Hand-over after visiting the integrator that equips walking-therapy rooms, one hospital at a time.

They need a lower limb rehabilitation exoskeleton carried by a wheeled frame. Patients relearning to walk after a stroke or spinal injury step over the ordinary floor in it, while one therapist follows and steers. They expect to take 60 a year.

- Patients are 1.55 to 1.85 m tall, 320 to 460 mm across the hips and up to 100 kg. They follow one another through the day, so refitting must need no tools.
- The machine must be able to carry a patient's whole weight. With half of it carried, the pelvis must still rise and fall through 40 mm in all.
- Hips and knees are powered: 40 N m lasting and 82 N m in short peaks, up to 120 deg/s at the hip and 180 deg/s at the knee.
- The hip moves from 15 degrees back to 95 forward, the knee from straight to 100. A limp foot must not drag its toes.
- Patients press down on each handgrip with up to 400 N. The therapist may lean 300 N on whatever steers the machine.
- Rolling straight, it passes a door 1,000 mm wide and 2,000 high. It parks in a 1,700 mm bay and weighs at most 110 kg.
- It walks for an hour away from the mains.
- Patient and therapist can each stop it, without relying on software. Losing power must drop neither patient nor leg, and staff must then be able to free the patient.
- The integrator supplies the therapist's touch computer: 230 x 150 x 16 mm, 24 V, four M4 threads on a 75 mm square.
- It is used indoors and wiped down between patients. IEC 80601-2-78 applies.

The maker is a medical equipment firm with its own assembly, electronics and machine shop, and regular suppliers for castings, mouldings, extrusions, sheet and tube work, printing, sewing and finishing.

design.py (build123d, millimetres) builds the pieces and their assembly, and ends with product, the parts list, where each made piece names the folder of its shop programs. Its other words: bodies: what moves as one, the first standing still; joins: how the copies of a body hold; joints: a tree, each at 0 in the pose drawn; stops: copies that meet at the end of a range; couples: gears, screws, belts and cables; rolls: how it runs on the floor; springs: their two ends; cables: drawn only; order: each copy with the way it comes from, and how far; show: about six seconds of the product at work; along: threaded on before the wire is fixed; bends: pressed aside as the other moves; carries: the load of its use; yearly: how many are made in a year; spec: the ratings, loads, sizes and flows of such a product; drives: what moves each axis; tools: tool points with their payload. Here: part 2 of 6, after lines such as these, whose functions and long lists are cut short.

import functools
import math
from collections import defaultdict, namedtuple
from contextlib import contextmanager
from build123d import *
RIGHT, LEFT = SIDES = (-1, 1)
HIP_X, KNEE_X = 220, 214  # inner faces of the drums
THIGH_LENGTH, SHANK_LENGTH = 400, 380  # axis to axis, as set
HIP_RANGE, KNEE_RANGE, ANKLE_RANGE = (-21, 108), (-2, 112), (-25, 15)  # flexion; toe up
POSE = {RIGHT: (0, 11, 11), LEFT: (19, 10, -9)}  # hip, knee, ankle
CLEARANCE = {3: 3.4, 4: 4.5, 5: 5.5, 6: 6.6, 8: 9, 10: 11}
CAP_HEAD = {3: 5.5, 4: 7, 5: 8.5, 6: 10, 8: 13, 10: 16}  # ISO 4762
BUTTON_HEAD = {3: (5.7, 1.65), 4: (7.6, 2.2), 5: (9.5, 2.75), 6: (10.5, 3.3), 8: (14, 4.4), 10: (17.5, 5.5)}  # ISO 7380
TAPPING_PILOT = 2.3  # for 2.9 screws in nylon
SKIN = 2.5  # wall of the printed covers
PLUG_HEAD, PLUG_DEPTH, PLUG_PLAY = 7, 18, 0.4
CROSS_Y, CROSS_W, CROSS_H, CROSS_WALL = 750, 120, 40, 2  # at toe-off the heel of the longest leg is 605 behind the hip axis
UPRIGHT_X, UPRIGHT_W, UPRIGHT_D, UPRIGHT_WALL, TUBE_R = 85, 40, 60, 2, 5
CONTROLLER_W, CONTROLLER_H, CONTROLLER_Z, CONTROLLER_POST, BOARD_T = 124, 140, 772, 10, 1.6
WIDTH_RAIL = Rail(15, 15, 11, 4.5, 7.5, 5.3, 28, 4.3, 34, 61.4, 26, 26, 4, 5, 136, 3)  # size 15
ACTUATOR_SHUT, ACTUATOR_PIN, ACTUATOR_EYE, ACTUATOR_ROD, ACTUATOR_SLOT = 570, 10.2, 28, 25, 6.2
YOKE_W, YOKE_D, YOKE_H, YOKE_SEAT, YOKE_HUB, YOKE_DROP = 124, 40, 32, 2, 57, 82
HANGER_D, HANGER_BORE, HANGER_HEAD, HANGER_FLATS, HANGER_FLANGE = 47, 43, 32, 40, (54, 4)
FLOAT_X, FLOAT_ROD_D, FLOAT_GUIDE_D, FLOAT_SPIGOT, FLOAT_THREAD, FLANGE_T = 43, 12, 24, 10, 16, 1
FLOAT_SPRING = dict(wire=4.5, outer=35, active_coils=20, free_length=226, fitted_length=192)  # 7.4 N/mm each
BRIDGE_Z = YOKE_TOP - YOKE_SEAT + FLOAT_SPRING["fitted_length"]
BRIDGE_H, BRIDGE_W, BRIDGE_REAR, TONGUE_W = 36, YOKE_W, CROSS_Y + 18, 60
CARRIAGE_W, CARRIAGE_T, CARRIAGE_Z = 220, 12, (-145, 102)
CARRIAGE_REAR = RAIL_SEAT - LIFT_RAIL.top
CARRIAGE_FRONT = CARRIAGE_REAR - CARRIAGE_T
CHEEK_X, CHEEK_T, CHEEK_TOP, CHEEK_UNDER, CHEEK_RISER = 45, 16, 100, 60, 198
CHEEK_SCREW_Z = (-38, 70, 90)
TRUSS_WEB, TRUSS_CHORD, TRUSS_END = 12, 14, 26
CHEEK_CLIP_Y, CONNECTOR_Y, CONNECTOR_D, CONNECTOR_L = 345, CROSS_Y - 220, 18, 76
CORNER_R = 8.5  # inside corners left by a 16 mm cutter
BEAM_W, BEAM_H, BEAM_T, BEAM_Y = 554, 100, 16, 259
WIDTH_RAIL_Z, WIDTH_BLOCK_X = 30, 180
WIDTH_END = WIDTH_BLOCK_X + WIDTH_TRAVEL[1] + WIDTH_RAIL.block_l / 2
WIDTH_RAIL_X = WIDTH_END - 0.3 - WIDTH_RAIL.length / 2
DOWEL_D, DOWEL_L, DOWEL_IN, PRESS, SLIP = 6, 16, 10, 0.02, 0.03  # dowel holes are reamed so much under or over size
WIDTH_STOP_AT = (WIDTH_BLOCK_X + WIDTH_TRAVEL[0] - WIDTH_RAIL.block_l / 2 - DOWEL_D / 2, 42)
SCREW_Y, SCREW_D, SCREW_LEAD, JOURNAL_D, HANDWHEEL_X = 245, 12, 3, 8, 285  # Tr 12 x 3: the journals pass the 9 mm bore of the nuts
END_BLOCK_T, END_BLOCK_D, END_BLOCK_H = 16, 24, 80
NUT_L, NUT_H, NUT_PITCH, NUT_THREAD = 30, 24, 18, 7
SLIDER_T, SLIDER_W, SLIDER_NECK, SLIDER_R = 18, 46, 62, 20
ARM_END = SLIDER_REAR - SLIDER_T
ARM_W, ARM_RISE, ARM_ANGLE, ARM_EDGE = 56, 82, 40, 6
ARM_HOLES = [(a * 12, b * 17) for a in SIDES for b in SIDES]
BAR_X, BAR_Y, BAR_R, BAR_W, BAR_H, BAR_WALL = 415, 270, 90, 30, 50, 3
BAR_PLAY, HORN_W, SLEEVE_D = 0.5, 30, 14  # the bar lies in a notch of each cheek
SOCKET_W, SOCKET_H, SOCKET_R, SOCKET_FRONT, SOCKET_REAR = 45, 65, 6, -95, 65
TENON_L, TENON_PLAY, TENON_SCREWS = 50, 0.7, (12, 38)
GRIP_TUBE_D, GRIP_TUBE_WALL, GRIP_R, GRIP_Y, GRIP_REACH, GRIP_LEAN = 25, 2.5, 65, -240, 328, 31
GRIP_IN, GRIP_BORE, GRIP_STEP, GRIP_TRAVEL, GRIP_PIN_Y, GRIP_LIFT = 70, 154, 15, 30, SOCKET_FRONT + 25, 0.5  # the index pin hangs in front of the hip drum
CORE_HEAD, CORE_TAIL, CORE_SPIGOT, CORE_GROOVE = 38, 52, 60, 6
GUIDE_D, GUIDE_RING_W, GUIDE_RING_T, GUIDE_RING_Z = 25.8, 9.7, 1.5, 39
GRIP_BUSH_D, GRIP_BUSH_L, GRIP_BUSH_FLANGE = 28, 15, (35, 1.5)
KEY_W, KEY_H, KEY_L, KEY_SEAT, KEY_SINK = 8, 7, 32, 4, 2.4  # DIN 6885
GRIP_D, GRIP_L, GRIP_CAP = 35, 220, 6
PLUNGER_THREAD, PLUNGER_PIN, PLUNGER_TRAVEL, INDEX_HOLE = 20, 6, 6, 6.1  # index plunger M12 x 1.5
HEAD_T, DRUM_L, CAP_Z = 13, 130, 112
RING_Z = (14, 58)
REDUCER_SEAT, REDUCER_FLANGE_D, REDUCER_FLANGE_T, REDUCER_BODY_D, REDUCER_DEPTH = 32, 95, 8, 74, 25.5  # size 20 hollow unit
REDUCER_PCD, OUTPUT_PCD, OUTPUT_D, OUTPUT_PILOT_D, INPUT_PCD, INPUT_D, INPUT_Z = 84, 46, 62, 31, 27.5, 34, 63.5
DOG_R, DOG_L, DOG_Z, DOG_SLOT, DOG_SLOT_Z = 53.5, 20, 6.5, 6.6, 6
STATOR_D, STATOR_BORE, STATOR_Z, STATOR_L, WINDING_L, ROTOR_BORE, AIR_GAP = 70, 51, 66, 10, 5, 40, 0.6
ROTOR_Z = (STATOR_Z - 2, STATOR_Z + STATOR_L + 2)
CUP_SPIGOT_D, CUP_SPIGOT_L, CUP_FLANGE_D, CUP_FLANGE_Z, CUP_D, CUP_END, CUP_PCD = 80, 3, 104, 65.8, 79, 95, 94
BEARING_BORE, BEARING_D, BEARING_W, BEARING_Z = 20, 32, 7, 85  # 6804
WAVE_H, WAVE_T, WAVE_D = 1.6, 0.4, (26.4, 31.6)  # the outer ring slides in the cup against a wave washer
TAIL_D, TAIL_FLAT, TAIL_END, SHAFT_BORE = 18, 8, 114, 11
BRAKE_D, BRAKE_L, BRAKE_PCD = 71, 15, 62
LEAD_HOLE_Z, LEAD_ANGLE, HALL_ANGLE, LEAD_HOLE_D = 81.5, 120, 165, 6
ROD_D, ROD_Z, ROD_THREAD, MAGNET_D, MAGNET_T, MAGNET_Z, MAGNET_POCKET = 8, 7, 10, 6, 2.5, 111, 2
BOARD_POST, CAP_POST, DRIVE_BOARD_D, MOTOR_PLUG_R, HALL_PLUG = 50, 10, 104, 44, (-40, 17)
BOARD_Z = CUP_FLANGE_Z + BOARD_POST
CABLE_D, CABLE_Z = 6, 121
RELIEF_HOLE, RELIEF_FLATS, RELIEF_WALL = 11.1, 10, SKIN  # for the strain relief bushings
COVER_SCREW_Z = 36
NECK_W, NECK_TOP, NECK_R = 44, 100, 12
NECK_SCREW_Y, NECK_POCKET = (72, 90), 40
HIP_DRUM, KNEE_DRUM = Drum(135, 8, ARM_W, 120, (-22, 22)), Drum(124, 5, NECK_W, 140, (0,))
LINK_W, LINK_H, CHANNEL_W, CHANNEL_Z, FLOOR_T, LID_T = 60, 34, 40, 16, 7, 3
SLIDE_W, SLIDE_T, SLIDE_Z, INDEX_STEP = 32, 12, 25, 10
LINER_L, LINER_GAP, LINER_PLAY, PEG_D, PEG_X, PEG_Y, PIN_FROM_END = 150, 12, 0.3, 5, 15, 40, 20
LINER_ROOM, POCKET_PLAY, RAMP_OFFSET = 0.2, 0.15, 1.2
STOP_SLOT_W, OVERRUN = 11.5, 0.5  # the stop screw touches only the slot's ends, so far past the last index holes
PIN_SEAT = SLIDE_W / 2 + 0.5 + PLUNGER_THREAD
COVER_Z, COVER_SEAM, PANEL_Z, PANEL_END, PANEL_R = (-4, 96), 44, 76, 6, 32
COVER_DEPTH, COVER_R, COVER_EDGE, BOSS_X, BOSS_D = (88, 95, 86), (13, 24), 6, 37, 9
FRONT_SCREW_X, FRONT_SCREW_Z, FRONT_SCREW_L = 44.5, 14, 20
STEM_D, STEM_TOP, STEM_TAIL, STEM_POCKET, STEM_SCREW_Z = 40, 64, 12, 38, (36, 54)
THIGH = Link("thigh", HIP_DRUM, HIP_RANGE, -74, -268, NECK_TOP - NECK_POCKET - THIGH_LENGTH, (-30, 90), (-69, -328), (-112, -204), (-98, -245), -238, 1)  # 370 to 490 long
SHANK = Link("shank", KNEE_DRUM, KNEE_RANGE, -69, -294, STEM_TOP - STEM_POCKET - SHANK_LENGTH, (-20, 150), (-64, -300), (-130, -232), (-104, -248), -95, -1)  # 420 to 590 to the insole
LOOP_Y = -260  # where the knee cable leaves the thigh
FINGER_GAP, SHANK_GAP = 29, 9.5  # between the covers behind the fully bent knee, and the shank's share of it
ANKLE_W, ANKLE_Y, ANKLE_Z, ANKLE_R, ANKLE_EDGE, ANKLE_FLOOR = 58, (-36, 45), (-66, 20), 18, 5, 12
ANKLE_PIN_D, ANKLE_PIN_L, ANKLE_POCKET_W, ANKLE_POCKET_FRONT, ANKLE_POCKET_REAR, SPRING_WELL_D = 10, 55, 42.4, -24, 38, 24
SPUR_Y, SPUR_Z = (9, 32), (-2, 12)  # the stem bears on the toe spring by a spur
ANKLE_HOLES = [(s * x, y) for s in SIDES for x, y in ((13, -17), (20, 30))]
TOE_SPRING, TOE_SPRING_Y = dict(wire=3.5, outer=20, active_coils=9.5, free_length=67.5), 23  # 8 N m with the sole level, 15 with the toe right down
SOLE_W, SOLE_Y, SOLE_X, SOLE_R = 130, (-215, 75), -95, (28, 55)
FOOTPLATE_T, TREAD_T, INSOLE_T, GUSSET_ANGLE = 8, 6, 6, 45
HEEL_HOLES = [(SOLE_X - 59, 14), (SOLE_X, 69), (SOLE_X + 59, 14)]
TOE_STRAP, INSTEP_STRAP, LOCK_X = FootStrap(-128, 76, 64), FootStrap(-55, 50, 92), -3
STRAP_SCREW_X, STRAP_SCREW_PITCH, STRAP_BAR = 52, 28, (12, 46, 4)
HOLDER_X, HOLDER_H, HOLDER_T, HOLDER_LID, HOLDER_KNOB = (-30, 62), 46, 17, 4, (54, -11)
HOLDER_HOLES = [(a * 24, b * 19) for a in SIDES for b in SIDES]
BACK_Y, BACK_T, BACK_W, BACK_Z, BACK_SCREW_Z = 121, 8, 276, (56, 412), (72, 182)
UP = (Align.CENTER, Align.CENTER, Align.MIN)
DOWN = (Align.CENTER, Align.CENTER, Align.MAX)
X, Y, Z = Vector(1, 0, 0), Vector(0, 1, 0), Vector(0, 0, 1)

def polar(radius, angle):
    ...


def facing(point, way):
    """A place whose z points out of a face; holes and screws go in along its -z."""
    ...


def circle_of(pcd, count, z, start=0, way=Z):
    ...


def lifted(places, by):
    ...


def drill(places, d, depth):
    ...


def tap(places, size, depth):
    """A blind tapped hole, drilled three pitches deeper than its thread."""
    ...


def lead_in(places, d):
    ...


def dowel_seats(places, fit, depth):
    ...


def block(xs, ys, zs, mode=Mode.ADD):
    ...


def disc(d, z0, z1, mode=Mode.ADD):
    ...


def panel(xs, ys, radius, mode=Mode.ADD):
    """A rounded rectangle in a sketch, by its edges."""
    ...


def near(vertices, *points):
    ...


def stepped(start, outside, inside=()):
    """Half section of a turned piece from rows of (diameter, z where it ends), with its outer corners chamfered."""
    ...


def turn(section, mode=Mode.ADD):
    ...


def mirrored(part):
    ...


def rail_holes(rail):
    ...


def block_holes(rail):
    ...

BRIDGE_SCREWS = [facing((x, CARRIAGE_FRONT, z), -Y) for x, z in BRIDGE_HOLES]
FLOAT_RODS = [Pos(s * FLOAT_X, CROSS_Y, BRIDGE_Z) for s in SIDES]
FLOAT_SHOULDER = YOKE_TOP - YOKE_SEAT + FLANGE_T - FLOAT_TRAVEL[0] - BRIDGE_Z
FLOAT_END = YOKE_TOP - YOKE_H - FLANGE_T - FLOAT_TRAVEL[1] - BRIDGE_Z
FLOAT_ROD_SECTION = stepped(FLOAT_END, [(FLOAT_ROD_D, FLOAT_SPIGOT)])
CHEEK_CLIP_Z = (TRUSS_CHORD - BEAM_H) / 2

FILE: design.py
def make_spring_bridge():
    half = [(TONGUE_W / 2, CARRIAGE_REAR), (TONGUE_W / 2, CARRIAGE_REAR + 30), (BRIDGE_W / 2, CROSS_Y - 14), (BRIDGE_W / 2, BRIDGE_REAR)]
    with BuildPart() as bridge:
        with BuildSketch(Plane.XY.offset(BRIDGE_Z)) as plan:
            Polygon(*half, *[(-x, y) for x, y in half[::-1]], align=None)
            fillet(plan.vertices().filter_by(lambda v: v.Y > CARRIAGE_REAR + 1), 10)
            panel((-22, 22), (CARRIAGE_REAR + 26, BRIDGE_REAR - 8), 9, Mode.SUBTRACT)
        extrude(amount=BRIDGE_H)
        drill(lifted(FLOAT_RODS, BRIDGE_H), CLEARANCE[6], BRIDGE_H)
        drill(lifted(FLOAT_RODS, FLOAT_SPIGOT), FLOAT_ROD_D + 0.1, FLOAT_SPIGOT)
        tap(lifted(BRIDGE_SCREWS, -CARRIAGE_T), 8, 16)
    return bridge.part


def make_float_rod():
    with BuildPart() as rod:
        turn(FLOAT_ROD_SECTION)
        tap([Pos(0, 0, FLOAT_SPIGOT), facing((0, 0, FLOAT_END), -Z)], 6, FLOAT_THREAD)
    return rod.part


def make_spring_guide():
    """Keeps the spring straight; its lower end is the float's stop."""
    with BuildPart() as guide:
        disc(FLOAT_GUIDE_D, FLOAT_SHOULDER, 0)
        chamfer(guide.edges().group_by(Axis.Z)[0], 2)
        disc(FLOAT_ROD_D + 0.3, FLOAT_SHOULDER, 0, Mode.SUBTRACT)
    return guide.part


def make_lift_yoke():
    """Drawn with its top on z = 0."""
    with BuildPart() as yoke:
        with BuildSketch() as plan:
            RectangleRounded(YOKE_W, YOKE_D, 18)
            Circle(YOKE_HUB / 2)
            fillet(plan.vertices().filter_by(lambda v: abs(v.X) < YOKE_HUB / 2), CORNER_R)
        extrude(amount=-YOKE_H)
        drill([Pos(0, 0, 0)], HANGER_D + 0.1, YOKE_H)
        lead_in([Pos(0, 0, 0), facing((0, 0, -YOKE_H), -Z)], HANGER_D + 0.1)
        drill([Pos(s * FLOAT_X, 0, 0) for s in SIDES], FLOAT_SPRING["outer"] + 1, YOKE_SEAT)
        drill([Pos(s * FLOAT_X, 0, 0) for s in SIDES], FLOAT_ROD_D + 2, YOKE_H)  # H7, for the bushes
        lead_in([facing((s * FLOAT_X, 0, z), way) for s in SIDES for z, way in ((-YOKE_SEAT, Z), (-YOKE_H, -Z))], FLOAT_ROD_D + 2)
    return yoke.part


HANGER_SEAT = -YOKE_DROP - YOKE_H
HANGER_SECTION = stepped(HANGER_SEAT - HANGER_FLANGE[1], [(HANGER_FLANGE[0], HANGER_SEAT), (HANGER_D, HANGER_HEAD / 2)], [(HANGER_BORE, -HANGER_HEAD / 2), (ACTUATOR_ROD + 0.5, HANGER_HEAD / 2)])


def make_yoke_hanger():
    """Hangs from the rod's pin down over the actuator's tube, and carries the yoke on its flange; drawn about the pin."""
    with BuildPart() as hanger:
        turn(HANGER_SECTION)
        for side in SIDES:
            block((-HANGER_D, HANGER_D), (side * HANGER_FLATS / 2, side * HANGER_D), (4 - HANGER_HEAD / 2, HANGER_HEAD), Mode.SUBTRACT)
        drill([facing((0, HANGER_FLATS / 2, 0), Y)], ACTUATOR_PIN, HANGER_FLATS)
    return hanger.part


def coil(wire, outer, length):
    with BuildPart() as spring:
        disc(outer, 0, length)
        disc(outer - 2 * wire, 0, length, Mode.SUBTRACT)
    return spring.part


def make_float_spring():
    return coil(FLOAT_SPRING["wire"], FLOAT_SPRING["outer"], FLOAT_SPRING["fitted_length"])


def truss_windows(front, rear, low, high):
    """Four triangles between three diagonals."""
    a, b, c, d = (front + (rear - front) * k / 3 for k in range(4))
    windows = []
    for corners in (((a, low), (b, high), (a, high)), ((a, low), (c, low), (b, high)), ((b, high), (c, low), (d, high)), ((c, low), (d, low), (d, high))):
        with BuildSketch(mode=Mode.PRIVATE) as window:
            Polygon(*corners, align=None)
            offset(amount=-TRUSS_WEB / 2)
            fillet(window.vertices(), 7)
        windows.append(window.sketch)
    return windows


def make_cheek():
    back, beam, top = BACK_Y + BACK_T, BEAM_Y + BEAM_T, CHEEK_TOP + BAR_H
    front, rear = BAR_Y - BAR_W / 2, BAR_Y + BAR_W / 2 + BAR_PLAY  # of the notch for the arm bar
    end, chord = TRUSS_END - TRUSS_WEB / 2, TRUSS_CHORD - TRUSS_WEB / 2
    windows = truss_windows(beam + end, CARRIAGE_FRONT - end, chord - BEAM_H / 2, CHEEK_TOP - chord)
    with BuildPart() as cheek:
        with BuildSketch(Plane.YZ) as side:
            Polygon((beam, -BEAM_H / 2), (CARRIAGE_FRONT, -BEAM_H / 2), (CARRIAGE_FRONT, CHEEK_TOP), (rear + HORN_W, CHEEK_TOP), (rear + HORN_W - 14, top), (rear, top),
                    (rear, CHEEK_TOP), (front, CHEEK_TOP), (front, top), (back + 70, top), (back + 26, CHEEK_RISER), (back, CHEEK_RISER), (back, CHEEK_UNDER), (beam, CHEEK_UNDER), align=None)
            fillet(near(side.vertices(), (beam, CHEEK_UNDER), (rear + HORN_W, CHEEK_TOP), (rear + HORN_W - 14, top)), CORNER_R)
            fillet(near(side.vertices(), (front, CHEEK_TOP), (rear, CHEEK_TOP)), TUBE_R - 0.5)
            fillet(near(side.vertices(), (back + 70, top), (back + 26, CHEEK_RISER)), 20)
            add(windows, mode=Mode.SUBTRACT)
            with Locations((back + 52, CHEEK_TOP + 8)):
                SlotOverall(72, 36, mode=Mode.SUBTRACT)
        extrude(amount=CHEEK_T / 2, both=True)
        tap([facing((0, CARRIAGE_FRONT, z), Y) for z in CHEEK_SCREW_Z] + [facing((0, beam, s * WIDTH_RAIL_Z), -Y) for s in SIDES] + [Pos(0, BAR_Y, CHEEK_TOP)], 8, 17)
        tap([facing((0, back, z), -Y) for z in BACK_SCREW_Z], 6, 14)
        dowel_seats([facing((0, beam, 0), -Y)], -PRESS, DOWEL_IN)
        for y, size in ((CHEEK_CLIP_Y, 4), (CONNECTOR_Y, 5)):  # M4 and M5, for the cable clips
            drill([facing((CHEEK_T / 2, y, CHEEK_CLIP_Z), X)], size, CHEEK_T)
    return cheek.part


def on_beam(x, z):
    return Location(Plane((x, BEAM_Y, z), x_dir=X, z_dir=-Y))


WIDTH_RAILS = [on_beam(s * WIDTH_RAIL_X, b * WIDTH_RAIL_Z) for s in SIDES for b in SIDES]
WIDTH_RAIL_HOLES = [place * Pos(x, 0) for place in WIDTH_RAILS for x in rail_holes(WIDTH_RAIL)]
BEAM_HOLES = [on_beam(s * CHEEK_X, b * WIDTH_RAIL_Z) for s in SIDES for b in SIDES]
END_BLOCKS = [on_beam(s * (WIDTH_END + END_BLOCK_T / 2), 0) for s in SIDES]
END_BLOCK_HOLES = [Pos(0, s * WIDTH_RAIL_Z) for s in SIDES]
WIDTH_STOPS = [on_beam(s * WIDTH_STOP_AT[0], WIDTH_STOP_AT[1]) for s in SIDES]
ARM_X = HIP_X + sum(RING_Z) / 2
SLIDER_BLOCK_HOLES = [(WIDTH_BLOCK_X + x, s * WIDTH_RAIL_Z + z) for s in SIDES for x, z in block_holes(WIDTH_RAIL)] + [(WIDTH_BLOCK_X + s * NUT_PITCH / 2, 0) for s in SIDES]
SLIDER_ARM_HOLES = [(ARM_X + x, ARM_RISE + z) for x, z in ARM_HOLES]
ARM_DOWEL_Z = sorted({z for _, z in SLIDER_ARM_HOLES})


def make_pelvis_beam():
    with BuildPart() as beam:
        with BuildSketch(Plane.XZ.offset(-BEAM_Y - BEAM_T)):
            RectangleRounded(BEAM_W, BEAM_H, 6)
            for side in SIDES:
                panel((side * 70, side * 240), (-13, 13), 10, Mode.SUBTRACT)
            panel((-26, 26), (-24, 24), 10, Mode.SUBTRACT)
        extrude(amount=BEAM_T)
        drill(WIDTH_RAIL_HOLES, 4, BEAM_T)  # M4
        drill([place * hole for place in END_BLOCKS for hole in END_BLOCK_HOLES], 5, BEAM_T)  # M5
        drill(BEAM_HOLES, CLEARANCE[8], BEAM_T)
        dowel_seats(WIDTH_STOPS, -PRESS, BEAM_T)
        dowel_seats([facing((s * CHEEK_X, BEAM_Y + BEAM_T, 0), Y) for s in SIDES], SLIP, BEAM_T)
    return beam.part


def make_screw_bearing():
    with BuildPart() as bearing:
        with BuildSketch(Plane.YZ) as side:
            Rectangle(END_BLOCK_H, END_BLOCK_D, align=(Align.CENTER, Align.MIN))
            fillet(side.vertices().group_by(Axis.Y)[-1], 3)
        extrude(amount=END_BLOCK_T / 2, both=True)
        mouths = [facing((s * END_BLOCK_T / 2, 0, BEAM_Y - SCREW_Y), X * s) for s in SIDES]
        drill(mouths[:1], JOURNAL_D + 2, END_BLOCK_T)  # H7, for the bush
        lead_in(mouths, JOURNAL_D + 2)
        drill(lifted(END_BLOCK_HOLES, END_BLOCK_D), CLEARANCE[5], END_BLOCK_D)
        drill(lifted(END_BLOCK_HOLES, END_BLOCK_D), 9.5, 6)
    return bearing.part


def make_pelvis_slider():
    """The left one; the right one is the same plate turned over."""
    inner, outer, tip, top, step = WIDTH_BLOCK_X - SLIDER_W / 2, WIDTH_BLOCK_X + SLIDER_W / 2, HIP_X + RING_Z[1], ARM_RISE + ARM_W / 2, BEAM_H / 2 - 4
    throat, shoulder = (inner + SLIDER_NECK, step), (tip - ARM_W, top)
    with BuildPart() as slider:
        with BuildSketch(Plane.XZ) as face:
            Polygon((inner, -BEAM_H / 2), (outer, -BEAM_H / 2), throat, (tip, step), (tip, top), shoulder, (inner, BEAM_H / 2), align=None)
            fillet(near(face.vertices(), throat, shoulder, (inner, BEAM_H / 2)), SLIDER_R)
            fillet(near(face.vertices(), (inner, -BEAM_H / 2), (outer, -BEAM_H / 2), (tip, step), (tip, top)), 5)
        extrude(amount=SLIDER_T / 2, both=True)
        drill([facing((x, SLIDER_T / 2, z), Y) for x, z in SLIDER_BLOCK_HOLES], CLEARANCE[4], SLIDER_T)
        drill([facing((x, SLIDER_T / 2, z), Y) for x, z in SLIDER_ARM_HOLES], CLEARANCE[6], SLIDER_T)
        drill([facing((ARM_X, SLIDER_T / 2, z), Y) for z in ARM_DOWEL_Z], DOWEL_D + SLIP, SLIDER_T)
    return slider.part


# ======================================================================== arm bar and grips
GRIP_HOLE_Y = [GRIP_PIN_Y + y for y in range(-GRIP_TRAVEL, GRIP_TRAVEL + 1, GRIP_STEP)]
CORE = Location(Plane((0, SOCKET_FRONT + GRIP_IN, GRIP_LIFT), x_dir=-Z, z_dir=Y))  # in the socket's frame; its key points down
CORE_SECTION = stepped(-CORE_SPIGOT, [(GRIP_TUBE_D - 2 * GRIP_TUBE_WALL - 0.3, 0), (GRIP_TUBE_D, CORE_TAIL)])
RING_GROOVE_D, RING_GROOVE_Z = GUIDE_D - 2 * GUIDE_RING_T - 0.1, (GUIDE_RING_Z, GUIDE_RING_Z + GUIDE_RING_W + 0.2)
KEY = Location(Plane((GRIP_TUBE_D / 2 - KEY_SEAT, 0, CORE_HEAD / 2), x_dir=Z, z_dir=X))  # in the core's frame
KEY_Y, KEYWAY_W, KEYWAY_L = SOCKET_FRONT + GRIP_IN + CORE_HEAD / 2, KEY_W + 0.1, KEY_L + 2 * GRIP_TRAVEL
GROOVE_Z = (-CORE_SPIGOT - KEY_W, -6)
SOCKET_MOUTH, SOCKET_POCKET_Z = facing((0, SOCKET_FRONT, GRIP_LIFT), -Y), -17


def make_arm_bar():
    with BuildPart() as bar:
        with BuildLine() as path:
            FilletPolyline((-BAR_X, SOCKET_REAR), (-BAR_X, BAR_Y), (BAR_X, BAR_Y), (BAR_X, SOCKET_REAR), radius=BAR_R)
        with BuildSketch(Plane((-BAR_X, SOCKET_REAR, 0), x_dir=X, z_dir=Y)):
            RectangleRounded(BAR_W, BAR_H, TUBE_R)
            RectangleRounded(BAR_W - 2 * BAR_WALL, BAR_H - 2 * BAR_WALL, TUBE_R - BAR_WALL, mode=Mode.SUBTRACT)
        sweep(path=path.line)
        drill([Pos(s * CHEEK_X, BAR_Y, BAR_H / 2) for s in SIDES], CLEARANCE[8], BAR_H)
        drill([Pos(s * CHEEK_X, BAR_Y, BAR_H / 2) for s in SIDES], SLEEVE_D + 0.2, BAR_WALL)
        drill([facing((s * BAR_X, SOCKET_REAR + y, -BAR_H / 2), -Z) for s in SIDES for y in TENON_SCREWS], CLEARANCE[6], BAR_WALL)
    return bar.part


def make_bar_sleeve():
    """Stands in the arm bar, so that its screw doesn't crush the tube."""
    with BuildPart() as sleeve:
        disc(SLEEVE_D, 0, BAR_H - BAR_WALL)
        disc(CLEARANCE[8], 0, BAR_H - BAR_WALL, Mode.SUBTRACT)
    return sleeve.part


def make_grip_socket():
    with BuildPart() as socket:
        with BuildSketch(Plane.XZ.offset(-SOCKET_REAR)):
            RectangleRounded(SOCKET_W, SOCKET_H, SOCKET_R)
        extrude(amount=SOCKET_REAR - SOCKET_FRONT)
        with BuildSketch(Plane.XZ.offset(-SOCKET_REAR)):  # the tenon lies on the floor of the arm bar
            with Locations((0, -TENON_PLAY / 2)):
                RectangleRounded(BAR_W - 2 * BAR_WALL - TENON_PLAY, BAR_H - 2 * BAR_WALL - TENON_PLAY, 4)
        extrude(amount=-TENON_L)
        drill([SOCKET_MOUTH], GUIDE_D, GRIP_BORE)
        drill([SOCKET_MOUTH], GRIP_BUSH_D, GRIP_BUSH_L + 1)  # H7
        lead_in([SOCKET_MOUTH], GRIP_BUSH_D)
        lead_in(lifted([SOCKET_MOUTH], -GRIP_BUSH_L - 1), GUIDE_D)  # for the guide ring
        with BuildSketch(Plane.XY.offset(SOCKET_POCKET_Z)):  # hollow underneath
            panel((SOCKET_R - SOCKET_W / 2 + 0.5, SOCKET_W / 2 - SOCKET_R - 0.5), (GRIP_PIN_Y + 12, SOCKET_REAR - 10), 7)
        extrude(amount=-SOCKET_H, mode=Mode.SUBTRACT)
        drill([facing((0, GRIP_PIN_Y, -SOCKET_H / 2), -Z)], 12, SOCKET_H / 2)  # M12 x 1.5
        with BuildSketch():  # the keyway takes the grip's twist, and its ends are the stops
            with Locations((0, KEY_Y)):
                SlotOverall(KEYWAY_L, KEYWAY_W, rotation=90)
        extrude(amount=-SOCKET_H, mode=Mode.SUBTRACT)
        tap([facing((0, SOCKET_REAR + y, BAR_WALL - BAR_H / 2), -Z) for y in TENON_SCREWS], 6, 15)
    return socket.part


def make_grip_core():
    """Its spigot is bonded into the grip tube, and its head carries the key and the guide ring."""
    with BuildPart() as core:
        turn(CORE_SECTION)
        add(make_ring(RING_GROOVE_D, GUIDE_D, *RING_GROOVE_Z), mode=Mode.SUBTRACT)
        with BuildSketch(Plane(KEY)):
            SlotOverall(KEY_L + 0.02, KEY_W + 0.02)
        extrude(amount=KEY_SEAT, mode=Mode.SUBTRACT)
        with BuildSketch(Plane(KEY).offset(KEY_SEAT - CORE_GROOVE)):  # room for the index pin
            with Locations((sum(GROOVE_Z) / 2 - CORE_HEAD / 2, 0)):
                SlotOverall(GROOVE_Z[1] - GROOVE_Z[0], KEY_W)
        extrude(amount=CORE_GROOVE, mode=Mode.SUBTRACT)
        tap([KEY], 3, 7)
    return core.part


def grip_way(side):
    return Vector(-side * math.sin(math.radians(GRIP_LEAN)), 0, math.cos(math.radians(GRIP_LEAN)))


def grip_tube(side):
    start, corner = Vector(0, SOCKET_FRONT + GRIP_IN, 0), Vector(0, GRIP_Y, 0)
    with BuildPart() as tube:
        with BuildLine() as path:
            Line(start, corner + Y * GRIP_R)
            TangentArc(corner + Y * GRIP_R, corner + grip_way(side) * GRIP_R, tangent=-Y)
            Line(corner + grip_way(side) * GRIP_R, corner + grip_way(side) * GRIP_REACH)
        with BuildSketch(Plane(start, z_dir=-Y)):
            Circle(GRIP_TUBE_D / 2)
            Circle(GRIP_TUBE_D / 2 - GRIP_TUBE_WALL, mode=Mode.SUBTRACT)
        sweep(path=path.line)
        drill([facing((0, y, -GRIP_TUBE_D / 2), -Z) for y in GRIP_HOLE_Y], INDEX_HOLE, GRIP_TUBE_D / 2)
    return tube.part


def make_right_grip_tube():
    return grip_tube(RIGHT)


def make_left_grip_tube():
    return grip_tube(LEFT)


def make_grip():
    with BuildPart() as grip:
        disc(GRIP_D, -GRIP_L, 0)
        disc(GRIP_TUBE_D, -GRIP_L, 0, Mode.SUBTRACT)
    return grip.part


def make_grip_cap():
    with BuildPart() as cap:
        disc(GRIP_D, 0, GRIP_CAP)
        fillet(cap.edges().group_by(Axis.Z)[-1], 3)
        disc(GRIP_TUBE_D - 2 * GRIP_TUBE_WALL - 0.3, -PLUG_DEPTH, 0)
        chamfer(cap.edges().group_by(Axis.Z)[0], 0.8)
        disc(GRIP_TUBE_D - 2 * GRIP_TUBE_WALL - 4, -PLUG_DEPTH, 0, Mode.SUBTRACT)
    return cap.part


# ======================================================================== joint drive, in the joint frame
REDUCER_HOLES = circle_of(REDUCER_PCD, 12, REDUCER_SEAT, way=-Z)
OUTPUT_SEAT = 5.5  # under the heads of the output screws
OUTPUT_HOLES = circle_of(OUTPUT_PCD, 8, 0, way=-Z)
INPUT_HOLES = circle_of(INPUT_PCD, 6, ROTOR_Z[1])
CUP_HOLES = circle_of(CUP_PCD, 6, RING_Z[1], 30)
POST_HOLES = circle_of(CUP_PCD, 3, CUP_FLANGE_Z, 60)
BRAKE_HOLES = circle_of(BRAKE_PCD, 3, CUP_END, 60)
LEAD_HOLES = [facing((*polar(CUP_D / 2, angle), LEAD_HOLE_Z), (*polar(1, angle), 0)) for angle in (LEAD_ANGLE, HALL_ANGLE)]
CUP_SECTION = stepped(RING_Z[1] - CUP_SPIGOT_L + 0.3, [(CUP_SPIGOT_D - 0.03, RING_Z[1]), (CUP_FLANGE_D, CUP_FLANGE_Z), (CUP_D, CUP_END)],
                      [(REDUCER_BODY_D + 1, RING_Z[1] + 1), (STATOR_D + 0.05, STATOR_Z + STATOR_L), (STATOR_D - 2, BEARING_Z), (BEARING_D, BEARING_Z + BEARING_W + WAVE_H), (BEARING_D - 6, CUP_END)])
SHAFT_SECTION = stepped(INPUT_Z - 3, [(ROTOR_BORE + 4, ROTOR_Z[0]), (ROTOR_BORE - 0.03, ROTOR_Z[1]), (BEARING_BORE + 1.6, BEARING_Z), (BEARING_BORE + 0.01, BEARING_Z + BEARING_W + 1), (TAIL_D - 0.04, TAIL_END)],
                        [(INPUT_D + 0.02, INPUT_Z), (SHAFT_BORE, TAIL_END)])


def ring_d(drum):
    return drum.d - 2 * SKIN - 0.4


def dog_angle(link):
    """The stop dog stands so far from the housing's y that it meets the middle of its slot at half swing."""
    return sum(link.swing) / 2


def slot_angle(link):
    """Half the arc of the dog's slot: at either end of the swing the hardened dog meets the slot's end, metal on metal."""
    return (link.swing[1] - link.swing[0]) / 2 - math.degrees((DOG_SLOT - DOWEL_D) / 2 / DOG_R)


def cover_holes(drum, neck):
    return [facing((*polar(drum.d / 2, neck + s * drum.cover_screw), COVER_SCREW_Z), (*polar(1, neck + s * drum.cover_screw), 0)) for s in SIDES]


def reducer_seat(drum, neck, dogs):
    """What every joint housing has: seats for reducer and motor cup, and holes for the stop dog and the cover."""
    disc(REDUCER_BODY_D, *RING_Z, Mode.SUBTRACT)  # H7
    disc(REDUCER_FLANGE_D + 1, RING_Z[0], REDUCER_SEAT, Mode.SUBTRACT)
    disc(CUP_SPIGOT_D, RING_Z[1] - CUP_SPIGOT_L, RING_Z[1], Mode.SUBTRACT)  # H7
    lead_in([facing((0, 0, REDUCER_SEAT), -Z)], REDUCER_BODY_D)
    lead_in([Pos(0, 0, RING_Z[1])], CUP_SPIGOT_D)
    tap(REDUCER_HOLES, 3, 9)
    tap(CUP_HOLES, 4, 10)
    dowel_seats([facing((*polar(DOG_R, angle), RING_Z[0]), -Z) for angle in dogs], -PRESS, DOG_Z + DOG_L - RING_Z[0])
    tap(lifted(cover_holes(drum, neck), (ring_d(drum) - drum.d) / 2), 3, 7)


ARM_CLIP_Y = ARM_END - 12


def make_left_pelvis_arm():
    knee = (ARM_RISE * math.tan(math.radians(ARM_ANGLE)), ARM_RISE)
    with BuildPart() as arm:
        with BuildSketch(Plane.XY.offset(RING_Z[0])) as side:
            with BuildLine():
                FilletPolyline((0, 0), knee, (ARM_END, ARM_RISE), radius=ARM_W - 12)
            trace(line_width=ARM_W)
            Circle(ring_d(HIP_DRUM) / 2)
            fillet(side.vertices().filter_by(lambda v: abs(math.hypot(v.X, v.Y) - ring_d(HIP_DRUM) / 2) < 0.01 and v.Y > 1), CORNER_R)
            with Locations((ARM_END - 80, ARM_RISE)):
                SlotOverall(112, 36, mode=Mode.SUBTRACT)
        extrude(amount=RING_Z[1] - RING_Z[0])
        fillet([e for face in arm.faces().filter_by(Plane.XY) for e in face.outer_wire().edges() if e.center().X < ARM_END - 1], ARM_EDGE)
        reducer_seat(HIP_DRUM, 90 - ARM_ANGLE, [90 - dog_angle(THIGH)])
        tap([facing((ARM_END, ARM_RISE + y, sum(RING_Z) / 2 + z), X) for z, y in ARM_HOLES], 6, 15)
        dowel_seats([facing((ARM_END, y, sum(RING_Z) / 2), X) for y in ARM_DOWEL_Z], -PRESS, DOWEL_IN)
        tap([Pos(ARM_CLIP_Y, ARM_RISE, RING_Z[1])], 4, 9)
    return arm.part


def make_right_pelvis_arm():
    return mirrored(make_left_pelvis_arm())


NECK_SLIDE_Z = HIP_X + SLIDE_Z - KNEE_X
NECK_SCREW_SEAT = 46

def make_knee_housing():
    with BuildPart() as housing:
        with BuildSketch(Plane.XY.offset(RING_Z[0])) as side:
            Circle(ring_d(KNEE_DRUM) / 2)
            Rectangle(NECK_W, NECK_TOP, align=(Align.CENTER, Align.MIN))
            fillet(side.vertices().filter_by(lambda v: 1 < v.Y < NECK_TOP - 1), CORNER_R)
        extrude(amount=RING_Z[1] - RING_Z[0])
        with BuildSketch(Plane.XZ.offset(-NECK_TOP)):  # the neck is rounded where it shows
            with Locations((0, sum(RING_Z) / 2)):
                Rectangle(NECK_W + 2, RING_Z[1] - RING_Z[0] + 2)
                RectangleRounded(NECK_W, RING_Z[1] - RING_Z[0], NECK_R, mode=Mode.SUBTRACT)
            with Locations((0, NECK_SLIDE_Z)):
                SlotOverall(SLIDE_W + POCKET_PLAY, SLIDE_T + POCKET_PLAY)
        extrude(amount=NECK_POCKET, mode=Mode.SUBTRACT)
        reducer_seat(KNEE_DRUM, 90, [90 + s * dog_angle(SHANK) for s in SIDES])
        screws = [Pos(0, y, RING_Z[1]) for y in NECK_SCREW_Y]
        drill(screws, 5, RING_Z[1] - RING_Z[0])  # M5 in the far wall
        drill(screws, CLEARANCE[5], RING_Z[1] - NECK_SLIDE_Z)
        drill(screws, 9.5, RING_Z[1] - NECK_SCREW_SEAT)
    return housing.part


def make_motor_cup():
    with BuildPart() as cup:
        turn(CUP_SECTION)
        drill(lifted(CUP_HOLES, CUP_FLANGE_Z - RING_Z[1]), CLEARANCE[4], CUP_FLANGE_Z - RING_Z[1])
        drill(POST_HOLES, 3, CUP_FLANGE_Z - RING_Z[1])  # M3
        drill(BRAKE_HOLES, 3, CUP_END - BEARING_Z)  # M3
        drill(LEAD_HOLES, LEAD_HOLE_D, 8)
    return cup.part


def make_rotor_shaft():
    with BuildPart() as shaft:
        turn(SHAFT_SECTION)
        block((TAIL_FLAT, TAIL_D), (-TAIL_D, TAIL_D), (CUP_END, TAIL_END), Mode.SUBTRACT)  # drives the brake hub
        drill(INPUT_HOLES, CLEARANCE[3], ROTOR_Z[1] - INPUT_Z)
    return shaft.part


ROD_SECTION = stepped(ROD_Z, [(ROD_D, MAGNET_Z + MAGNET_POCKET)])


def make_encoder_rod():
    """Brings the output's angle through the hollow shaft to the drive board; a pocket centres its magnet."""
    with BuildPart() as rod:
        turn(ROD_SECTION)
        disc(MAGNET_D + 0.1, MAGNET_Z, MAGNET_Z + MAGNET_POCKET, Mode.SUBTRACT)
        tap([facing((0, 0, ROD_Z), -Z)], 4, ROD_THREAD)
    return rod.part


def make_drive_board():
    with BuildPart() as board:
        disc(DRIVE_BOARD_D, 0, BOARD_T)
        drill(lifted(POST_HOLES, BOARD_T - CUP_FLANGE_Z), 3.2, BOARD_T)
    return board.part


def drum_cover(drum):
    """The neck of the housing leaves along y."""
    with BuildPart() as cover:
        disc(drum.d, RING_Z[0], CAP_Z)
        chamfer(cover.edges().filter_by(GeomType.CIRCLE), 0.6)
        disc(drum.d - 2 * SKIN, RING_Z[0], CAP_Z, Mode.SUBTRACT)
        with BuildSketch(Plane.XZ):
            panel((-drum.neck_w / 2 - 5, drum.neck_w / 2 + 5), (0, RING_Z[1] + 0.5), 1)
        extrude(amount=-drum.d, mode=Mode.SUBTRACT)
        drill(cover_holes(drum, 90), CLEARANCE[3], 2 * SKIN)
    return cover.part


def cable_outlets(drum):
    return [Location(Plane((*polar(drum.d / 2 + 0.5, a), CABLE_Z), x_dir=(*polar(1, a + 90), 0), z_dir=(*polar(1, a), 0))) for a in drum.cable_holes]


def relief_hole():
    with BuildSketch() as hole:
        Circle(RELIEF_HOLE / 2)
        Rectangle(RELIEF_HOLE, RELIEF_FLATS, mode=Mode.INTERSECT)
    return hole.sketch


def drum_cap(drum):
    with BuildPart() as cap:
        disc(drum.d, CAP_Z + 0.2, DRUM_L)
        chamfer(cap.edges().group_by(Axis.Z)[-1], drum.chamfer)
        fillet(cap.edges().filter_by(GeomType.CIRCLE).filter_by(lambda e: e.center().Z > CAP_Z + 1), 3)
        disc(ring_d(drum) - 0.2, CAP_Z - 4, CAP_Z + 1)
        bore, roof = ring_d(drum) / 2 - 1.8, BOARD_Z + BOARD_T + CAP_POST
        turn([(0, CAP_Z - 4), (bore, CAP_Z - 4), (bore, roof - drum.chamfer + 3), (bore - drum.chamfer + 3, roof), (0, roof)], Mode.SUBTRACT)
        drill(lifted(POST_HOLES, DRUM_L - CUP_FLANGE_Z), CLEARANCE[3], DRUM_L - roof)
        for outlet in cable_outlets(drum):  # a flat, thin wall for each strain relief bushing
            with BuildSketch(Plane(outlet)):
                RectangleRounded(21, 2 * (CABLE_Z - CAP_Z) - 0.8, 2)
            extrude(amount=-drum.chamfer - 3)
            with BuildSketch(Plane(outlet).offset(-RELIEF_WALL)):
                panel((-8, 8), (-RELIEF_FLATS / 2 - 1.5, roof - CABLE_Z), 1)
            extrude(amount=-drum.chamfer - 3, mode=Mode.SUBTRACT)
            extrude(outlet * relief_hole(), -RELIEF_WALL, mode=Mode.SUBTRACT)
    return cap.part


def make_hip_cover():
    return drum_cover(HIP_DRUM)


def make_knee_cover():
    return drum_cover(KNEE_DRUM)


def make_hip_cap():
    return drum_cap(HIP_DRUM)


def make_knee_cap():
    return drum_cap(KNEE_DRUM)


# ======================================================================== links, in the frame of their upper joint
def pin_y(link):
    return link.end + PIN_FROM_END


def slide_top(link):
    return link.start + link.travel[0]


def stop_y(link):
    return slide_top(link) - 10


def lid_holes(link):
    return [Pos(s * (LINK_W + CHANNEL_W) / 4, y, LINK_H) for s in SIDES for y in (link.start - 10, link.end + 110, link.end + 42, link.end + 6)]


def liner_places(link):
    return [Pos(0, link.end + LINER_L / 2, CHANNEL_Z) * Rot(0, 0, angle) for angle in (0, 180)]


def shell_holes(link):
    return [facing((0, y, 0), -Z) for y in (link.end + 135, link.end + 70)]


def boss_places(link):
    return [facing((s * BOSS_X, y, COVER_SEAM), -Z) for s in SIDES for y in link.bosses]


def panel_holes(link):
    return [facing((0, y, PANEL_Z), -Z) for y in (link.cover[0] - 48, link.cover[1] + 48)]


def front_screws(link, way=-1):
    """Where the screws in the front of a cover meet the link: on its side, or on the plunger's boss."""
    return [facing((way * (PIN_SEAT if abs(y - pin_y(link)) < BOSS_D / 2 else LINK_W / 2), y, FRONT_SCREW_Z), X * way) for y in link.screws]


def front_seats(link, way=-1):
    return [facing((way * FRONT_SCREW_X, y, FRONT_SCREW_Z), X * way) for y in link.screws]


def link_body(link):
    with BuildPart() as body:
        with BuildSketch() as plan:
            Circle(link.drum.d / 2 - 0.5)
            Rectangle(LINK_W, -link.end, align=(Align.CENTER, Align.MAX))
            with Locations((0, pin_y(link))):  # a boss for the index plunger on either side
                Rectangle(2 * PIN_SEAT, 18)
                Polygon((-LINK_W / 2, -17), (-PIN_SEAT, -9), (-PIN_SEAT, 9), (-LINK_W / 2, 17), (LINK_W / 2, 17), (PIN_SEAT, 9), (PIN_SEAT, -9), (LINK_W / 2, -17), align=None)
            fillet(plan.vertices().filter_by(lambda v: abs(abs(v.X) - LINK_W / 2) < 0.01 and v.Y > link.end + 1), 6.5)
        extrude(amount=LINK_H)
        block((-link.drum.d, link.drum.d), (link.start, link.drum.d), (HEAD_T, LINK_H), Mode.SUBTRACT)
        block((-CHANNEL_W / 2, CHANNEL_W / 2), (link.end, link.start), (CHANNEL_Z, LINK_H), Mode.SUBTRACT)
        with BuildSketch(Plane.XY.offset(FLOOR_T)):
            panel((-10, 10), (link.end + 12, link.start - 12), 8)
        extrude(amount=LINK_H, mode=Mode.SUBTRACT)
        disc(OUTPUT_PILOT_D - 0.04, HEAD_T, HEAD_T + 0.9)
        disc(OUTPUT_PILOT_D - 3.5, HEAD_T - 2, HEAD_T + 1, Mode.SUBTRACT)
        with BuildSketch(Plane.XY.offset(DOG_SLOT_Z)):
            SlotArc(CenterArc((0, 0), DOG_R, 90 - slot_angle(link), 2 * slot_angle(link), mode=Mode.PRIVATE), DOG_SLOT)
        extrude(amount=HEAD_T, mode=Mode.SUBTRACT)
        drill(OUTPUT_HOLES + [facing((0, 0, 0), -Z)], CLEARANCE[4], HEAD_T)
        drill(OUTPUT_HOLES, 8, OUTPUT_SEAT)
        disc(ROD_D + 0.1, ROD_Z, HEAD_T, Mode.SUBTRACT)
        disc(8, 0, 4, Mode.SUBTRACT)
        tap(lid_holes(link), 4, 9)
        drill([place * Pos(PEG_X, s * PEG_Y) for place in liner_places(link) for s in SIDES], PEG_D + 0.2, 5)
        drill(shell_holes(link), 4, FLOOR_T)  # M4
        tap([facing((x, link.cuff + y, 0), -Z) for x, y in HOLDER_HOLES], 4, 10.5)
        drill([facing((PIN_SEAT, pin_y(link), SLIDE_Z), X)], 12, 2 * PIN_SEAT)  # M12 x 1.5
        tap(front_seats(link) + front_seats(link, 1), 3, FRONT_SCREW_L + 1)
    return body.part


def make_thigh_link():
    return link_body(THIGH)


def make_shank_link():
    return link_body(SHANK)


def make_slide_liner():
    """Holds one edge of the slide bar."""
    with BuildPart() as liner:
        block((LINER_GAP / 2, CHANNEL_W / 2), (-LINER_L / 2, LINER_L / 2), (0, LINK_H - CHANNEL_Z - LINER_ROOM))
        with BuildSketch(Plane.XZ):
            with Locations((0, SLIDE_Z - CHANNEL_Z)):
                SlotOverall(SLIDE_W + LINER_PLAY, SLIDE_T + LINER_PLAY)
        extrude(amount=LINER_L, both=True, mode=Mode.SUBTRACT)
        with Locations(*[(PEG_X, s * PEG_Y, 0) for s in SIDES]):
            Cylinder(PEG_D / 2, 4, align=DOWN)
        drill([facing((CHANNEL_W / 2, s * (LINER_L / 2 - PIN_FROM_END), SLIDE_Z - CHANNEL_Z), X) for s in SIDES], 12.6, 6)
    return liner.part


def link_lid(link):
    """The head of the stop screw runs in its slot."""
    with BuildPart() as lid:
        with BuildSketch():
            panel((-LINK_W / 2, LINK_W / 2), (link.end, link.start), 3)
            with Locations((0, stop_y(link) - sum(link.travel) / 2)):
                SlotOverall(link.travel[1] - link.travel[0] + 2 * OVERRUN + CAP_HEAD[6], STOP_SLOT_W, rotation=90, mode=Mode.SUBTRACT)
        extrude(amount=LID_T)
        drill(lifted(lid_holes(link), LID_T - LINK_H), CLEARANCE[4], LID_T)
    return lid.part


def make_thigh_lid():
    return link_lid(THIGH)


def make_shank_lid():
    return link_lid(SHANK)


RAMP_D = INDEX_HOLE + 2 * RAMP_OFFSET + 0.5


def index_places(link, below=0):
    return [facing((SLIDE_W / 2, pin_y(link) + y - below, 0), X) for y in range(link.travel[0], link.travel[1] + 1, INDEX_STEP)]


def slide_bar(link, screws):
    """Milled to size, with round edges. The index holes lie in its rear edge, at +x; each has a ramp on its lower side, which leads the pin in as the bar sinks."""
    with BuildPart() as bar:
        with BuildSketch(Plane.XZ.offset(-slide_top(link))):
            SlotOverall(SLIDE_W, SLIDE_T)
        extrude(amount=slide_top(link) - link.foot)
        drill(index_places(link), INDEX_HOLE, PLUNGER_TRAVEL + 0.5)
        with Locations(*index_places(link, RAMP_OFFSET)):
            Cone(1, RAMP_D - 1, RAMP_D - 2, rotation=(0, 0, 45), mode=Mode.SUBTRACT)
        drill([Pos(0, stop_y(link), SLIDE_T / 2)], 6, SLIDE_T)  # M6
        drill([Pos(0, y, SLIDE_T / 2) for y in screws], CLEARANCE[5], SLIDE_T)
    return bar.part


def make_thigh_slide():
    return slide_bar(THIGH, [y - THIGH_LENGTH for y in NECK_SCREW_Y])


def make_shank_slide():
    return slide_bar(SHANK, [z - SHANK_LENGTH for z in STEM_SCREW_Z])


def knee_bevel(link):
    """The plane that takes the rear corner off a cover at the knee. Fully bent, with the shortest thigh, the two lie parallel and a finger's room apart."""
    knee, toward, gap = (-THIGH_LENGTH - link.travel[0], 1, FINGER_GAP - SHANK_GAP) if link is THIGH else (0, -1, SHANK_GAP)
    return Plane((0, knee, 0), z_dir=polar(1, toward * (90 + KNEE_RANGE[1] / 2))).offset(gap)


@functools.cache
def cover_form(link, wall=0):
    """The skin of a link as one solid, a little fuller at its middle; with a wall, the room inside it."""
    top, bottom = link.cover[0] - wall, link.cover[1] + wall
    with BuildPart() as form:
        for y, depth in zip((top, (top + bottom) / 2, bottom), COVER_DEPTH):
            with BuildSketch(Plane.XZ.offset(-y)) as section:
                with Locations((0, sum(COVER_Z) / 2)):
                    Rectangle(depth - 2 * wall, COVER_Z[1] - COVER_Z[0] - 2 * wall)
                fillet(section.vertices().group_by(Axis.Y)[0], COVER_R[0] - wall)
                fillet(section.vertices().group_by(Axis.Y)[-1], COVER_R[1] - wall)
        loft()
        fillet(form.edges().group_by(Axis.Y)[-1] + form.edges().group_by(Axis.Y)[0], COVER_EDGE - wall)
        split(bisect_by=knee_bevel(link).offset(wall))
        if link is THIGH:  # hollowed for the knee drum at the shortest setting
            with Locations((0, -THIGH_LENGTH - link.travel[0], 0)):
                Cylinder(KNEE_DRUM.d / 2 + 1.5 + OVERRUN + wall, 3 * COVER_Z[1], mode=Mode.SUBTRACT)
    return form.part


def panel_bed(link, grow=0):
    """The room that the white panel takes in the outer side of a cover."""
    with BuildPart() as bed:
        with BuildSketch(Plane.YZ):
            panel((link.cover[1] + PANEL_END - grow, link.cover[0] - PANEL_END + grow), (PANEL_Z - grow, PANEL_Z + 3 * PANEL_R), PANEL_R + grow)
        extrude(amount=COVER_DEPTH[1], both=True)
    return bed.part


@functools.cache
def cover_shell(link):
    """Both black halves as one hollow body, with the openings that they share."""
    with BuildPart() as room:
        add(cover_form(link, SKIN))
        add(panel_bed(link, SKIN), mode=Mode.SUBTRACT)
        with BuildSketch(Plane.XY.offset(COVER_Z[0])):
            for side in SIDES:
                with Locations(*[(side * (BOSS_X + 8), y) for y in link.bosses]):
                    SlotCenterToCenter(16, BOSS_D)
        extrude(amount=COVER_SEAM + 12 - COVER_Z[0], mode=Mode.SUBTRACT)
        with Locations(*shell_holes(link)):
            Cylinder(8, 3, align=UP, mode=Mode.SUBTRACT)
    with BuildPart() as shell:
        add(cover_form(link))
        add(panel_bed(link), mode=Mode.SUBTRACT)
        add(room.part, mode=Mode.SUBTRACT)
        with BuildSketch(Plane.XY.offset(PANEL_Z)):  # window behind the panel
            panel((-24, 24), (link.cover[1] + 58, link.cover[0] - 58), 8)
        extrude(amount=-SKIN - 1, mode=Mode.SUBTRACT)
        drill(lifted(panel_holes(link), SKIN), CLEARANCE[3], SKIN + 1)
        if link is THIGH:  # for the neck of the knee, under an arch
            neck = [z + KNEE_X - HIP_X for z in RING_Z]
            block((-BOSS_X, NECK_W / 2 + 1), (link.cover[1] - 1, link.end), (neck[0] - 1, neck[1] + 1), Mode.SUBTRACT)
            drill([facing((COVER_DEPTH[1], link.cover[1] - 3, sum(neck) / 2), X)], neck[1] - neck[0], 2 * COVER_DEPTH[1])
        else:  # for the ankle stem
            block((-STEM_D / 2 - 1.5, STEM_D / 2 + 1.5), (link.cover[1] - 1, link.cover[1] + 4), (SLIDE_Z - STEM_D / 2 - 1.5, SLIDE_Z + STEM_D / 2 + 1.5), Mode.SUBTRACT)
    return shell.part


def inner_shell(link):
    """The left one: the rear is at +x."""
    with BuildPart() as shell:
        add(cover_shell(link))
        split(bisect_by=Plane.XY.offset(COVER_SEAM), keep=Keep.BOTTOM)
        block((-LINK_W / 2 - 1, LINK_W / 2 + 1), (link.cover[0] - 4, link.cover[0] + 1), (-0.5, COVER_SEAM + 1), Mode.SUBTRACT)  # for the link
        window = [x * link.cuff_way for x in (HOLDER_X[0] - 0.5, HOLDER_X[1])]
        block(window, (link.cuff - HOLDER_H / 2 - 0.5, link.cuff + HOLDER_H / 2 + 0.5), (COVER_Z[0] - 1, 0.5), Mode.SUBTRACT)  # for the cuff holder
        drill(lifted(boss_places(link), 4), CLEARANCE[3], 4)
        drill(lifted(boss_places(link), COVER_SEAM - COVER_Z[0]), 6.4, COVER_SEAM - COVER_Z[0] - 3)
        drill(lifted(shell_holes(link), -COVER_Z[0]), CLEARANCE[4], -COVER_Z[0])
        with BuildSketch(Plane.YZ.offset(PIN_SEAT)):  # open to the seam: the shell goes on over the index plunger
            panel((pin_y(link) - 9.5, pin_y(link) + 9.5), (SLIDE_Z - 9.5, 2 * COVER_SEAM), 9)
        extrude(amount=COVER_DEPTH[1], mode=Mode.SUBTRACT)
        for place in front_screws(link):
            with Locations(place):
                Cylinder(BOSS_D / 2, FRONT_SCREW_X + place.position.X + 0.5, align=UP)
        drill(front_seats(link), CLEARANCE[3], FRONT_SCREW_L)
        drill(lifted(front_seats(link), 5), 6.4, 5)
    return shell.part


CABLE_IN = (-96, 60)  # y and z of the hole by which the knee cable enters the rear of the thigh
CABLE_OUT = Pos(0, LOOP_Y, COVER_Z[1])


def cable_inlet(way=1):
    return Location(Plane((way * (COVER_DEPTH[1] / 2 - 1), *CABLE_IN), x_dir=Y, z_dir=X * way))


def outer_shell(link):
    with BuildPart() as shell:
        add(cover_shell(link))
        split(bisect_by=Plane.XY.offset(COVER_SEAM), keep=Keep.TOP)
        drill(boss_places(link), TAPPING_PILOT, 9)
        if link is THIGH:
            with Locations(cable_inlet()):
                Box(20, 18, RELIEF_WALL, align=DOWN)
            with Locations(*lifted([cable_inlet()], -RELIEF_WALL)):
                Box(15, 13, SKIN, align=DOWN, mode=Mode.SUBTRACT)
            extrude(cable_inlet() * relief_hole(), -RELIEF_WALL, mode=Mode.SUBTRACT)
    return shell.part


def white_panel(link):
    with BuildPart() as hollow:
        with BuildSketch(Plane.YZ):
            panel((link.cover[1] + PANEL_END + SKIN, link.cover[0] - PANEL_END - SKIN), (PANEL_Z + SKIN, PANEL_Z + 3 * PANEL_R), PANEL_R - SKIN)
            panel((link.cover[1] + PANEL_END + PANEL_R + 1, link.cover[0] - PANEL_END - PANEL_R - 1), (PANEL_Z - 2, PANEL_Z + PANEL_R), 1)
        extrude(amount=COVER_DEPTH[1], both=True)
        add(cover_form(link, SKIN), mode=Mode.INTERSECT)
        with Locations(*panel_holes(link)):
            Cylinder(BOSS_D / 2, 3 * PANEL_R, mode=Mode.SUBTRACT)
    with BuildPart() as cover:
        add(cover_form(link))
        add(panel_bed(link), mode=Mode.INTERSECT)
        add(hollow.part, mode=Mode.SUBTRACT)
        drill(panel_holes(link), TAPPING_PILOT, 10)
        if link is THIGH:
            extrude(CABLE_OUT * relief_hole(), -2 * SKIN, mode=Mode.SUBTRACT)
    return cover.part


def make_left_thigh_inner_shell():
    return inner_shell(THIGH)


def make_right_thigh_inner_shell():
    return mirrored(inner_shell(THIGH))


def make_left_thigh_outer_shell():
    return outer_shell(THIGH)


def make_right_thigh_outer_shell():
    return mirrored(outer_shell(THIGH))


def make_left_thigh_panel():
    return white_panel(THIGH)


def make_right_thigh_panel():
    return mirrored(white_panel(THIGH))


def make_left_shank_inner_shell():
    return inner_shell(SHANK)


def make_right_shank_inner_shell():
    return mirrored(inner_shell(SHANK))


def make_left_shank_outer_shell():
    return outer_shell(SHANK)


def make_right_shank_outer_shell():
    return mirrored(outer_shell(SHANK))


def make_shank_panel():
    return white_panel(SHANK)


# ======================================================================== ankle and foot, about the ankle axis
STEM_NECK, STEM_SCREW_SEAT = STEM_D - 1, 13
STEM_SCREWS = [facing((STEM_SCREW_SEAT, 0, z), X) for z in STEM_SCREW_Z]
UPPER_SEAT, LOWER_SEAT = facing((0, TOE_SPRING_Y, SPUR_Z[0]), -Z), Pos(0, TOE_SPRING_Y, ANKLE_Z[0])
STEM_BUSHES = [facing((s * STEM_D / 2, 0, 0), X * s) for s in SIDES]
PIN_MOUTH, PIN_DEPTH = facing((ANKLE_W / 2, 0, 0), X), ANKLE_PIN_L + 1
GREASE_HOLE = facing((0, ANKLE_Y[0], ANKLE_Z[1] - 2 * ANKLE_EDGE), -Y)  # under the stop face; a screw closes it


def make_ankle_stem():
    with BuildPart() as stem:
        with BuildSketch(Plane.XY.offset(-STEM_TAIL)):
            panel((-STEM_D / 2, STEM_D / 2), (-STEM_D / 2, SPUR_Y[1]), 3)
        extrude(amount=STEM_TAIL + SPUR_Z[1])
        block((-STEM_D, STEM_D), SPUR_Y, (-STEM_TAIL, SPUR_Z[0]), Mode.SUBTRACT)
        disc(STEM_NECK, SPUR_Z[1], STEM_TOP)
        with BuildSketch(Plane.XY.offset(STEM_TOP)):
            SlotOverall(SLIDE_W + POCKET_PLAY, SLIDE_T + POCKET_PLAY, rotation=90)
        extrude(amount=-STEM_POCKET, mode=Mode.SUBTRACT)
        drill(STEM_SCREWS, 5, STEM_D)  # M5 in the far wall
        drill(STEM_SCREWS, CLEARANCE[5], STEM_SCREW_SEAT)
        drill(lifted(STEM_SCREWS, STEM_D / 2), 9.5, STEM_D / 2)
        drill(STEM_BUSHES[:1], ANKLE_PIN_D + 2, STEM_D)  # H7, for the bushes
        lead_in(STEM_BUSHES, ANKLE_PIN_D + 2)
        tap([UPPER_SEAT], 10, SPUR_Z[1] - SPUR_Z[0])
    return stem.part


def make_ankle_housing():
    """The stops: with the toe up the stem's neck lies in a seat in the pocket's front, with the toe down its spur lands on the ledge."""
    down = math.radians(ANKLE_RANGE[0])
    ledge = SPUR_Y[1] * math.sin(down) + SPUR_Z[0] * math.cos(down)
    with BuildPart() as housing:
        with BuildSketch(Plane.XY.offset(ANKLE_Z[0])):
            panel((-ANKLE_W / 2, ANKLE_W / 2), ANKLE_Y, ANKLE_R)
        extrude(amount=ANKLE_Z[1] - ANKLE_Z[0])
        fillet(housing.edges().group_by(Axis.Z)[-1], ANKLE_EDGE)
        for floor, rear, corner in ((ledge, ANKLE_POCKET_REAR, 6.5), (ANKLE_Z[0] + ANKLE_FLOOR, TOE_SPRING_Y - SPRING_WELL_D / 2 - 3, 11)):
            with BuildSketch(Plane.XY.offset(floor)):
                panel((-ANKLE_POCKET_W / 2, ANKLE_POCKET_W / 2), (ANKLE_POCKET_FRONT, rear), corner)
            extrude(amount=ANKLE_Z[1] - floor, mode=Mode.SUBTRACT)
        drill([Rot(ANKLE_RANGE[1], 0, 0) * Pos(0, 0, STEM_TOP)], STEM_NECK, STEM_TOP)
        drill([facing(LOWER_SEAT.position, -Z)], SPRING_WELL_D, ledge - ANKLE_Z[0])
        drill([PIN_MOUTH], ANKLE_PIN_D - 1.5 * PRESS, PIN_DEPTH)
        lead_in([PIN_MOUTH], ANKLE_PIN_D - 1.5 * PRESS)
        drill([PIN_MOUTH], 5, ANKLE_W)  # for a punch
        drill([GREASE_HOLE], 4, ANKLE_POCKET_FRONT - ANKLE_Y[0])  # M4
        holes = [facing((x, y, ANKLE_Z[0]), -Z) for x, y in ANKLE_HOLES]
        drill(holes[::2], 6, ANKLE_FLOOR)  # M6
        tap(holes[1::2], 6, 14)
    return housing.part


def toe_spring_seats(side):
    """Place and length, in the foot's frame, of the spring between the domed heads of its two seat screws."""
    across, high = BUTTON_HEAD[10]
    dome = (across**2 / 4 + high**2) / (2 * high)
    low = (LOWER_SEAT * Pos(0, 0, high - dome)).position
    top = (Rot(POSE[side][2], 0, 0) * UPPER_SEAT * Pos(0, 0, high - dome)).position
    proud = math.sqrt(dome**2 - (TOE_SPRING["outer"] / 2 - TOE_SPRING["wire"]) ** 2)
    return facing(low, top - low) * Pos(0, 0, proud), round((top - low).length - 2 * proud, 2)


def make_right_toe_spring():
    return coil(TOE_SPRING["wire"], TOE_SPRING["outer"], toe_spring_seats(RIGHT)[1])


def make_left_toe_spring():
    return coil(TOE_SPRING["wire"], TOE_SPRING["outer"], toe_spring_seats(LEFT)[1])


STRAP_HOLES = [(SOLE_X + a * STRAP_SCREW_X, strap.y + b * STRAP_SCREW_PITCH / 2) for strap in (TOE_STRAP, INSTEP_STRAP) for a in SIDES for b in SIDES]


def sole_plan(inset=0, tab=False):
    """The left sole; the right one is the same turned over. The tab carries the ankle housing."""
    with BuildSketch() as plan:
        with Locations((SOLE_X, sum(SOLE_Y) / 2)):
            Rectangle(SOLE_W - 2 * inset, SOLE_Y[1] - SOLE_Y[0] - 2 * inset)
        fillet(plan.vertices().group_by(Axis.Y)[0], SOLE_R[0] - inset)
        fillet(plan.vertices().group_by(Axis.Y)[-1], SOLE_R[1] - inset)
        if tab:
            tangent = Vector(ANKLE_W / 2 - ANKLE_R, ANKLE_Y[0] + ANKLE_R) + Vector(polar(ANKLE_R, GUSSET_ANGLE - 90))
            edge = SOLE_X + SOLE_W / 2
            root = (edge, tangent.Y - (tangent.X - edge) * math.tan(math.radians(GUSSET_ANGLE)))
            panel((SOLE_X, ANKLE_W / 2), ANKLE_Y, ANKLE_R)
            Polygon(root, (tangent.X, tangent.Y), (edge, tangent.Y), align=None)
            fillet(near(plan.vertices(), root, (edge, ANKLE_Y[1])), ANKLE_R)
    return plan.sketch


def make_footplate():
    with BuildPart() as plate:
        extrude(sole_plan(tab=True), FOOTPLATE_T / 2, both=True)
        with BuildSketch():  # lightening holes
            with Locations(*[(SOLE_X, y) for y in (-175, -108, -41, 26)]):
                Circle(27)
        extrude(amount=FOOTPLATE_T, both=True, mode=Mode.SUBTRACT)
        for holes, d in ((ANKLE_HOLES, CLEARANCE[6]), (HEEL_HOLES, CLEARANCE[3]), (STRAP_HOLES, CLEARANCE[4]), ([(0, TOE_SPRING_Y)], 10)):  # the last is M10
            drill([Pos(*p, FOOTPLATE_T / 2) for p in holes], d, FOOTPLATE_T)
    return plate.part
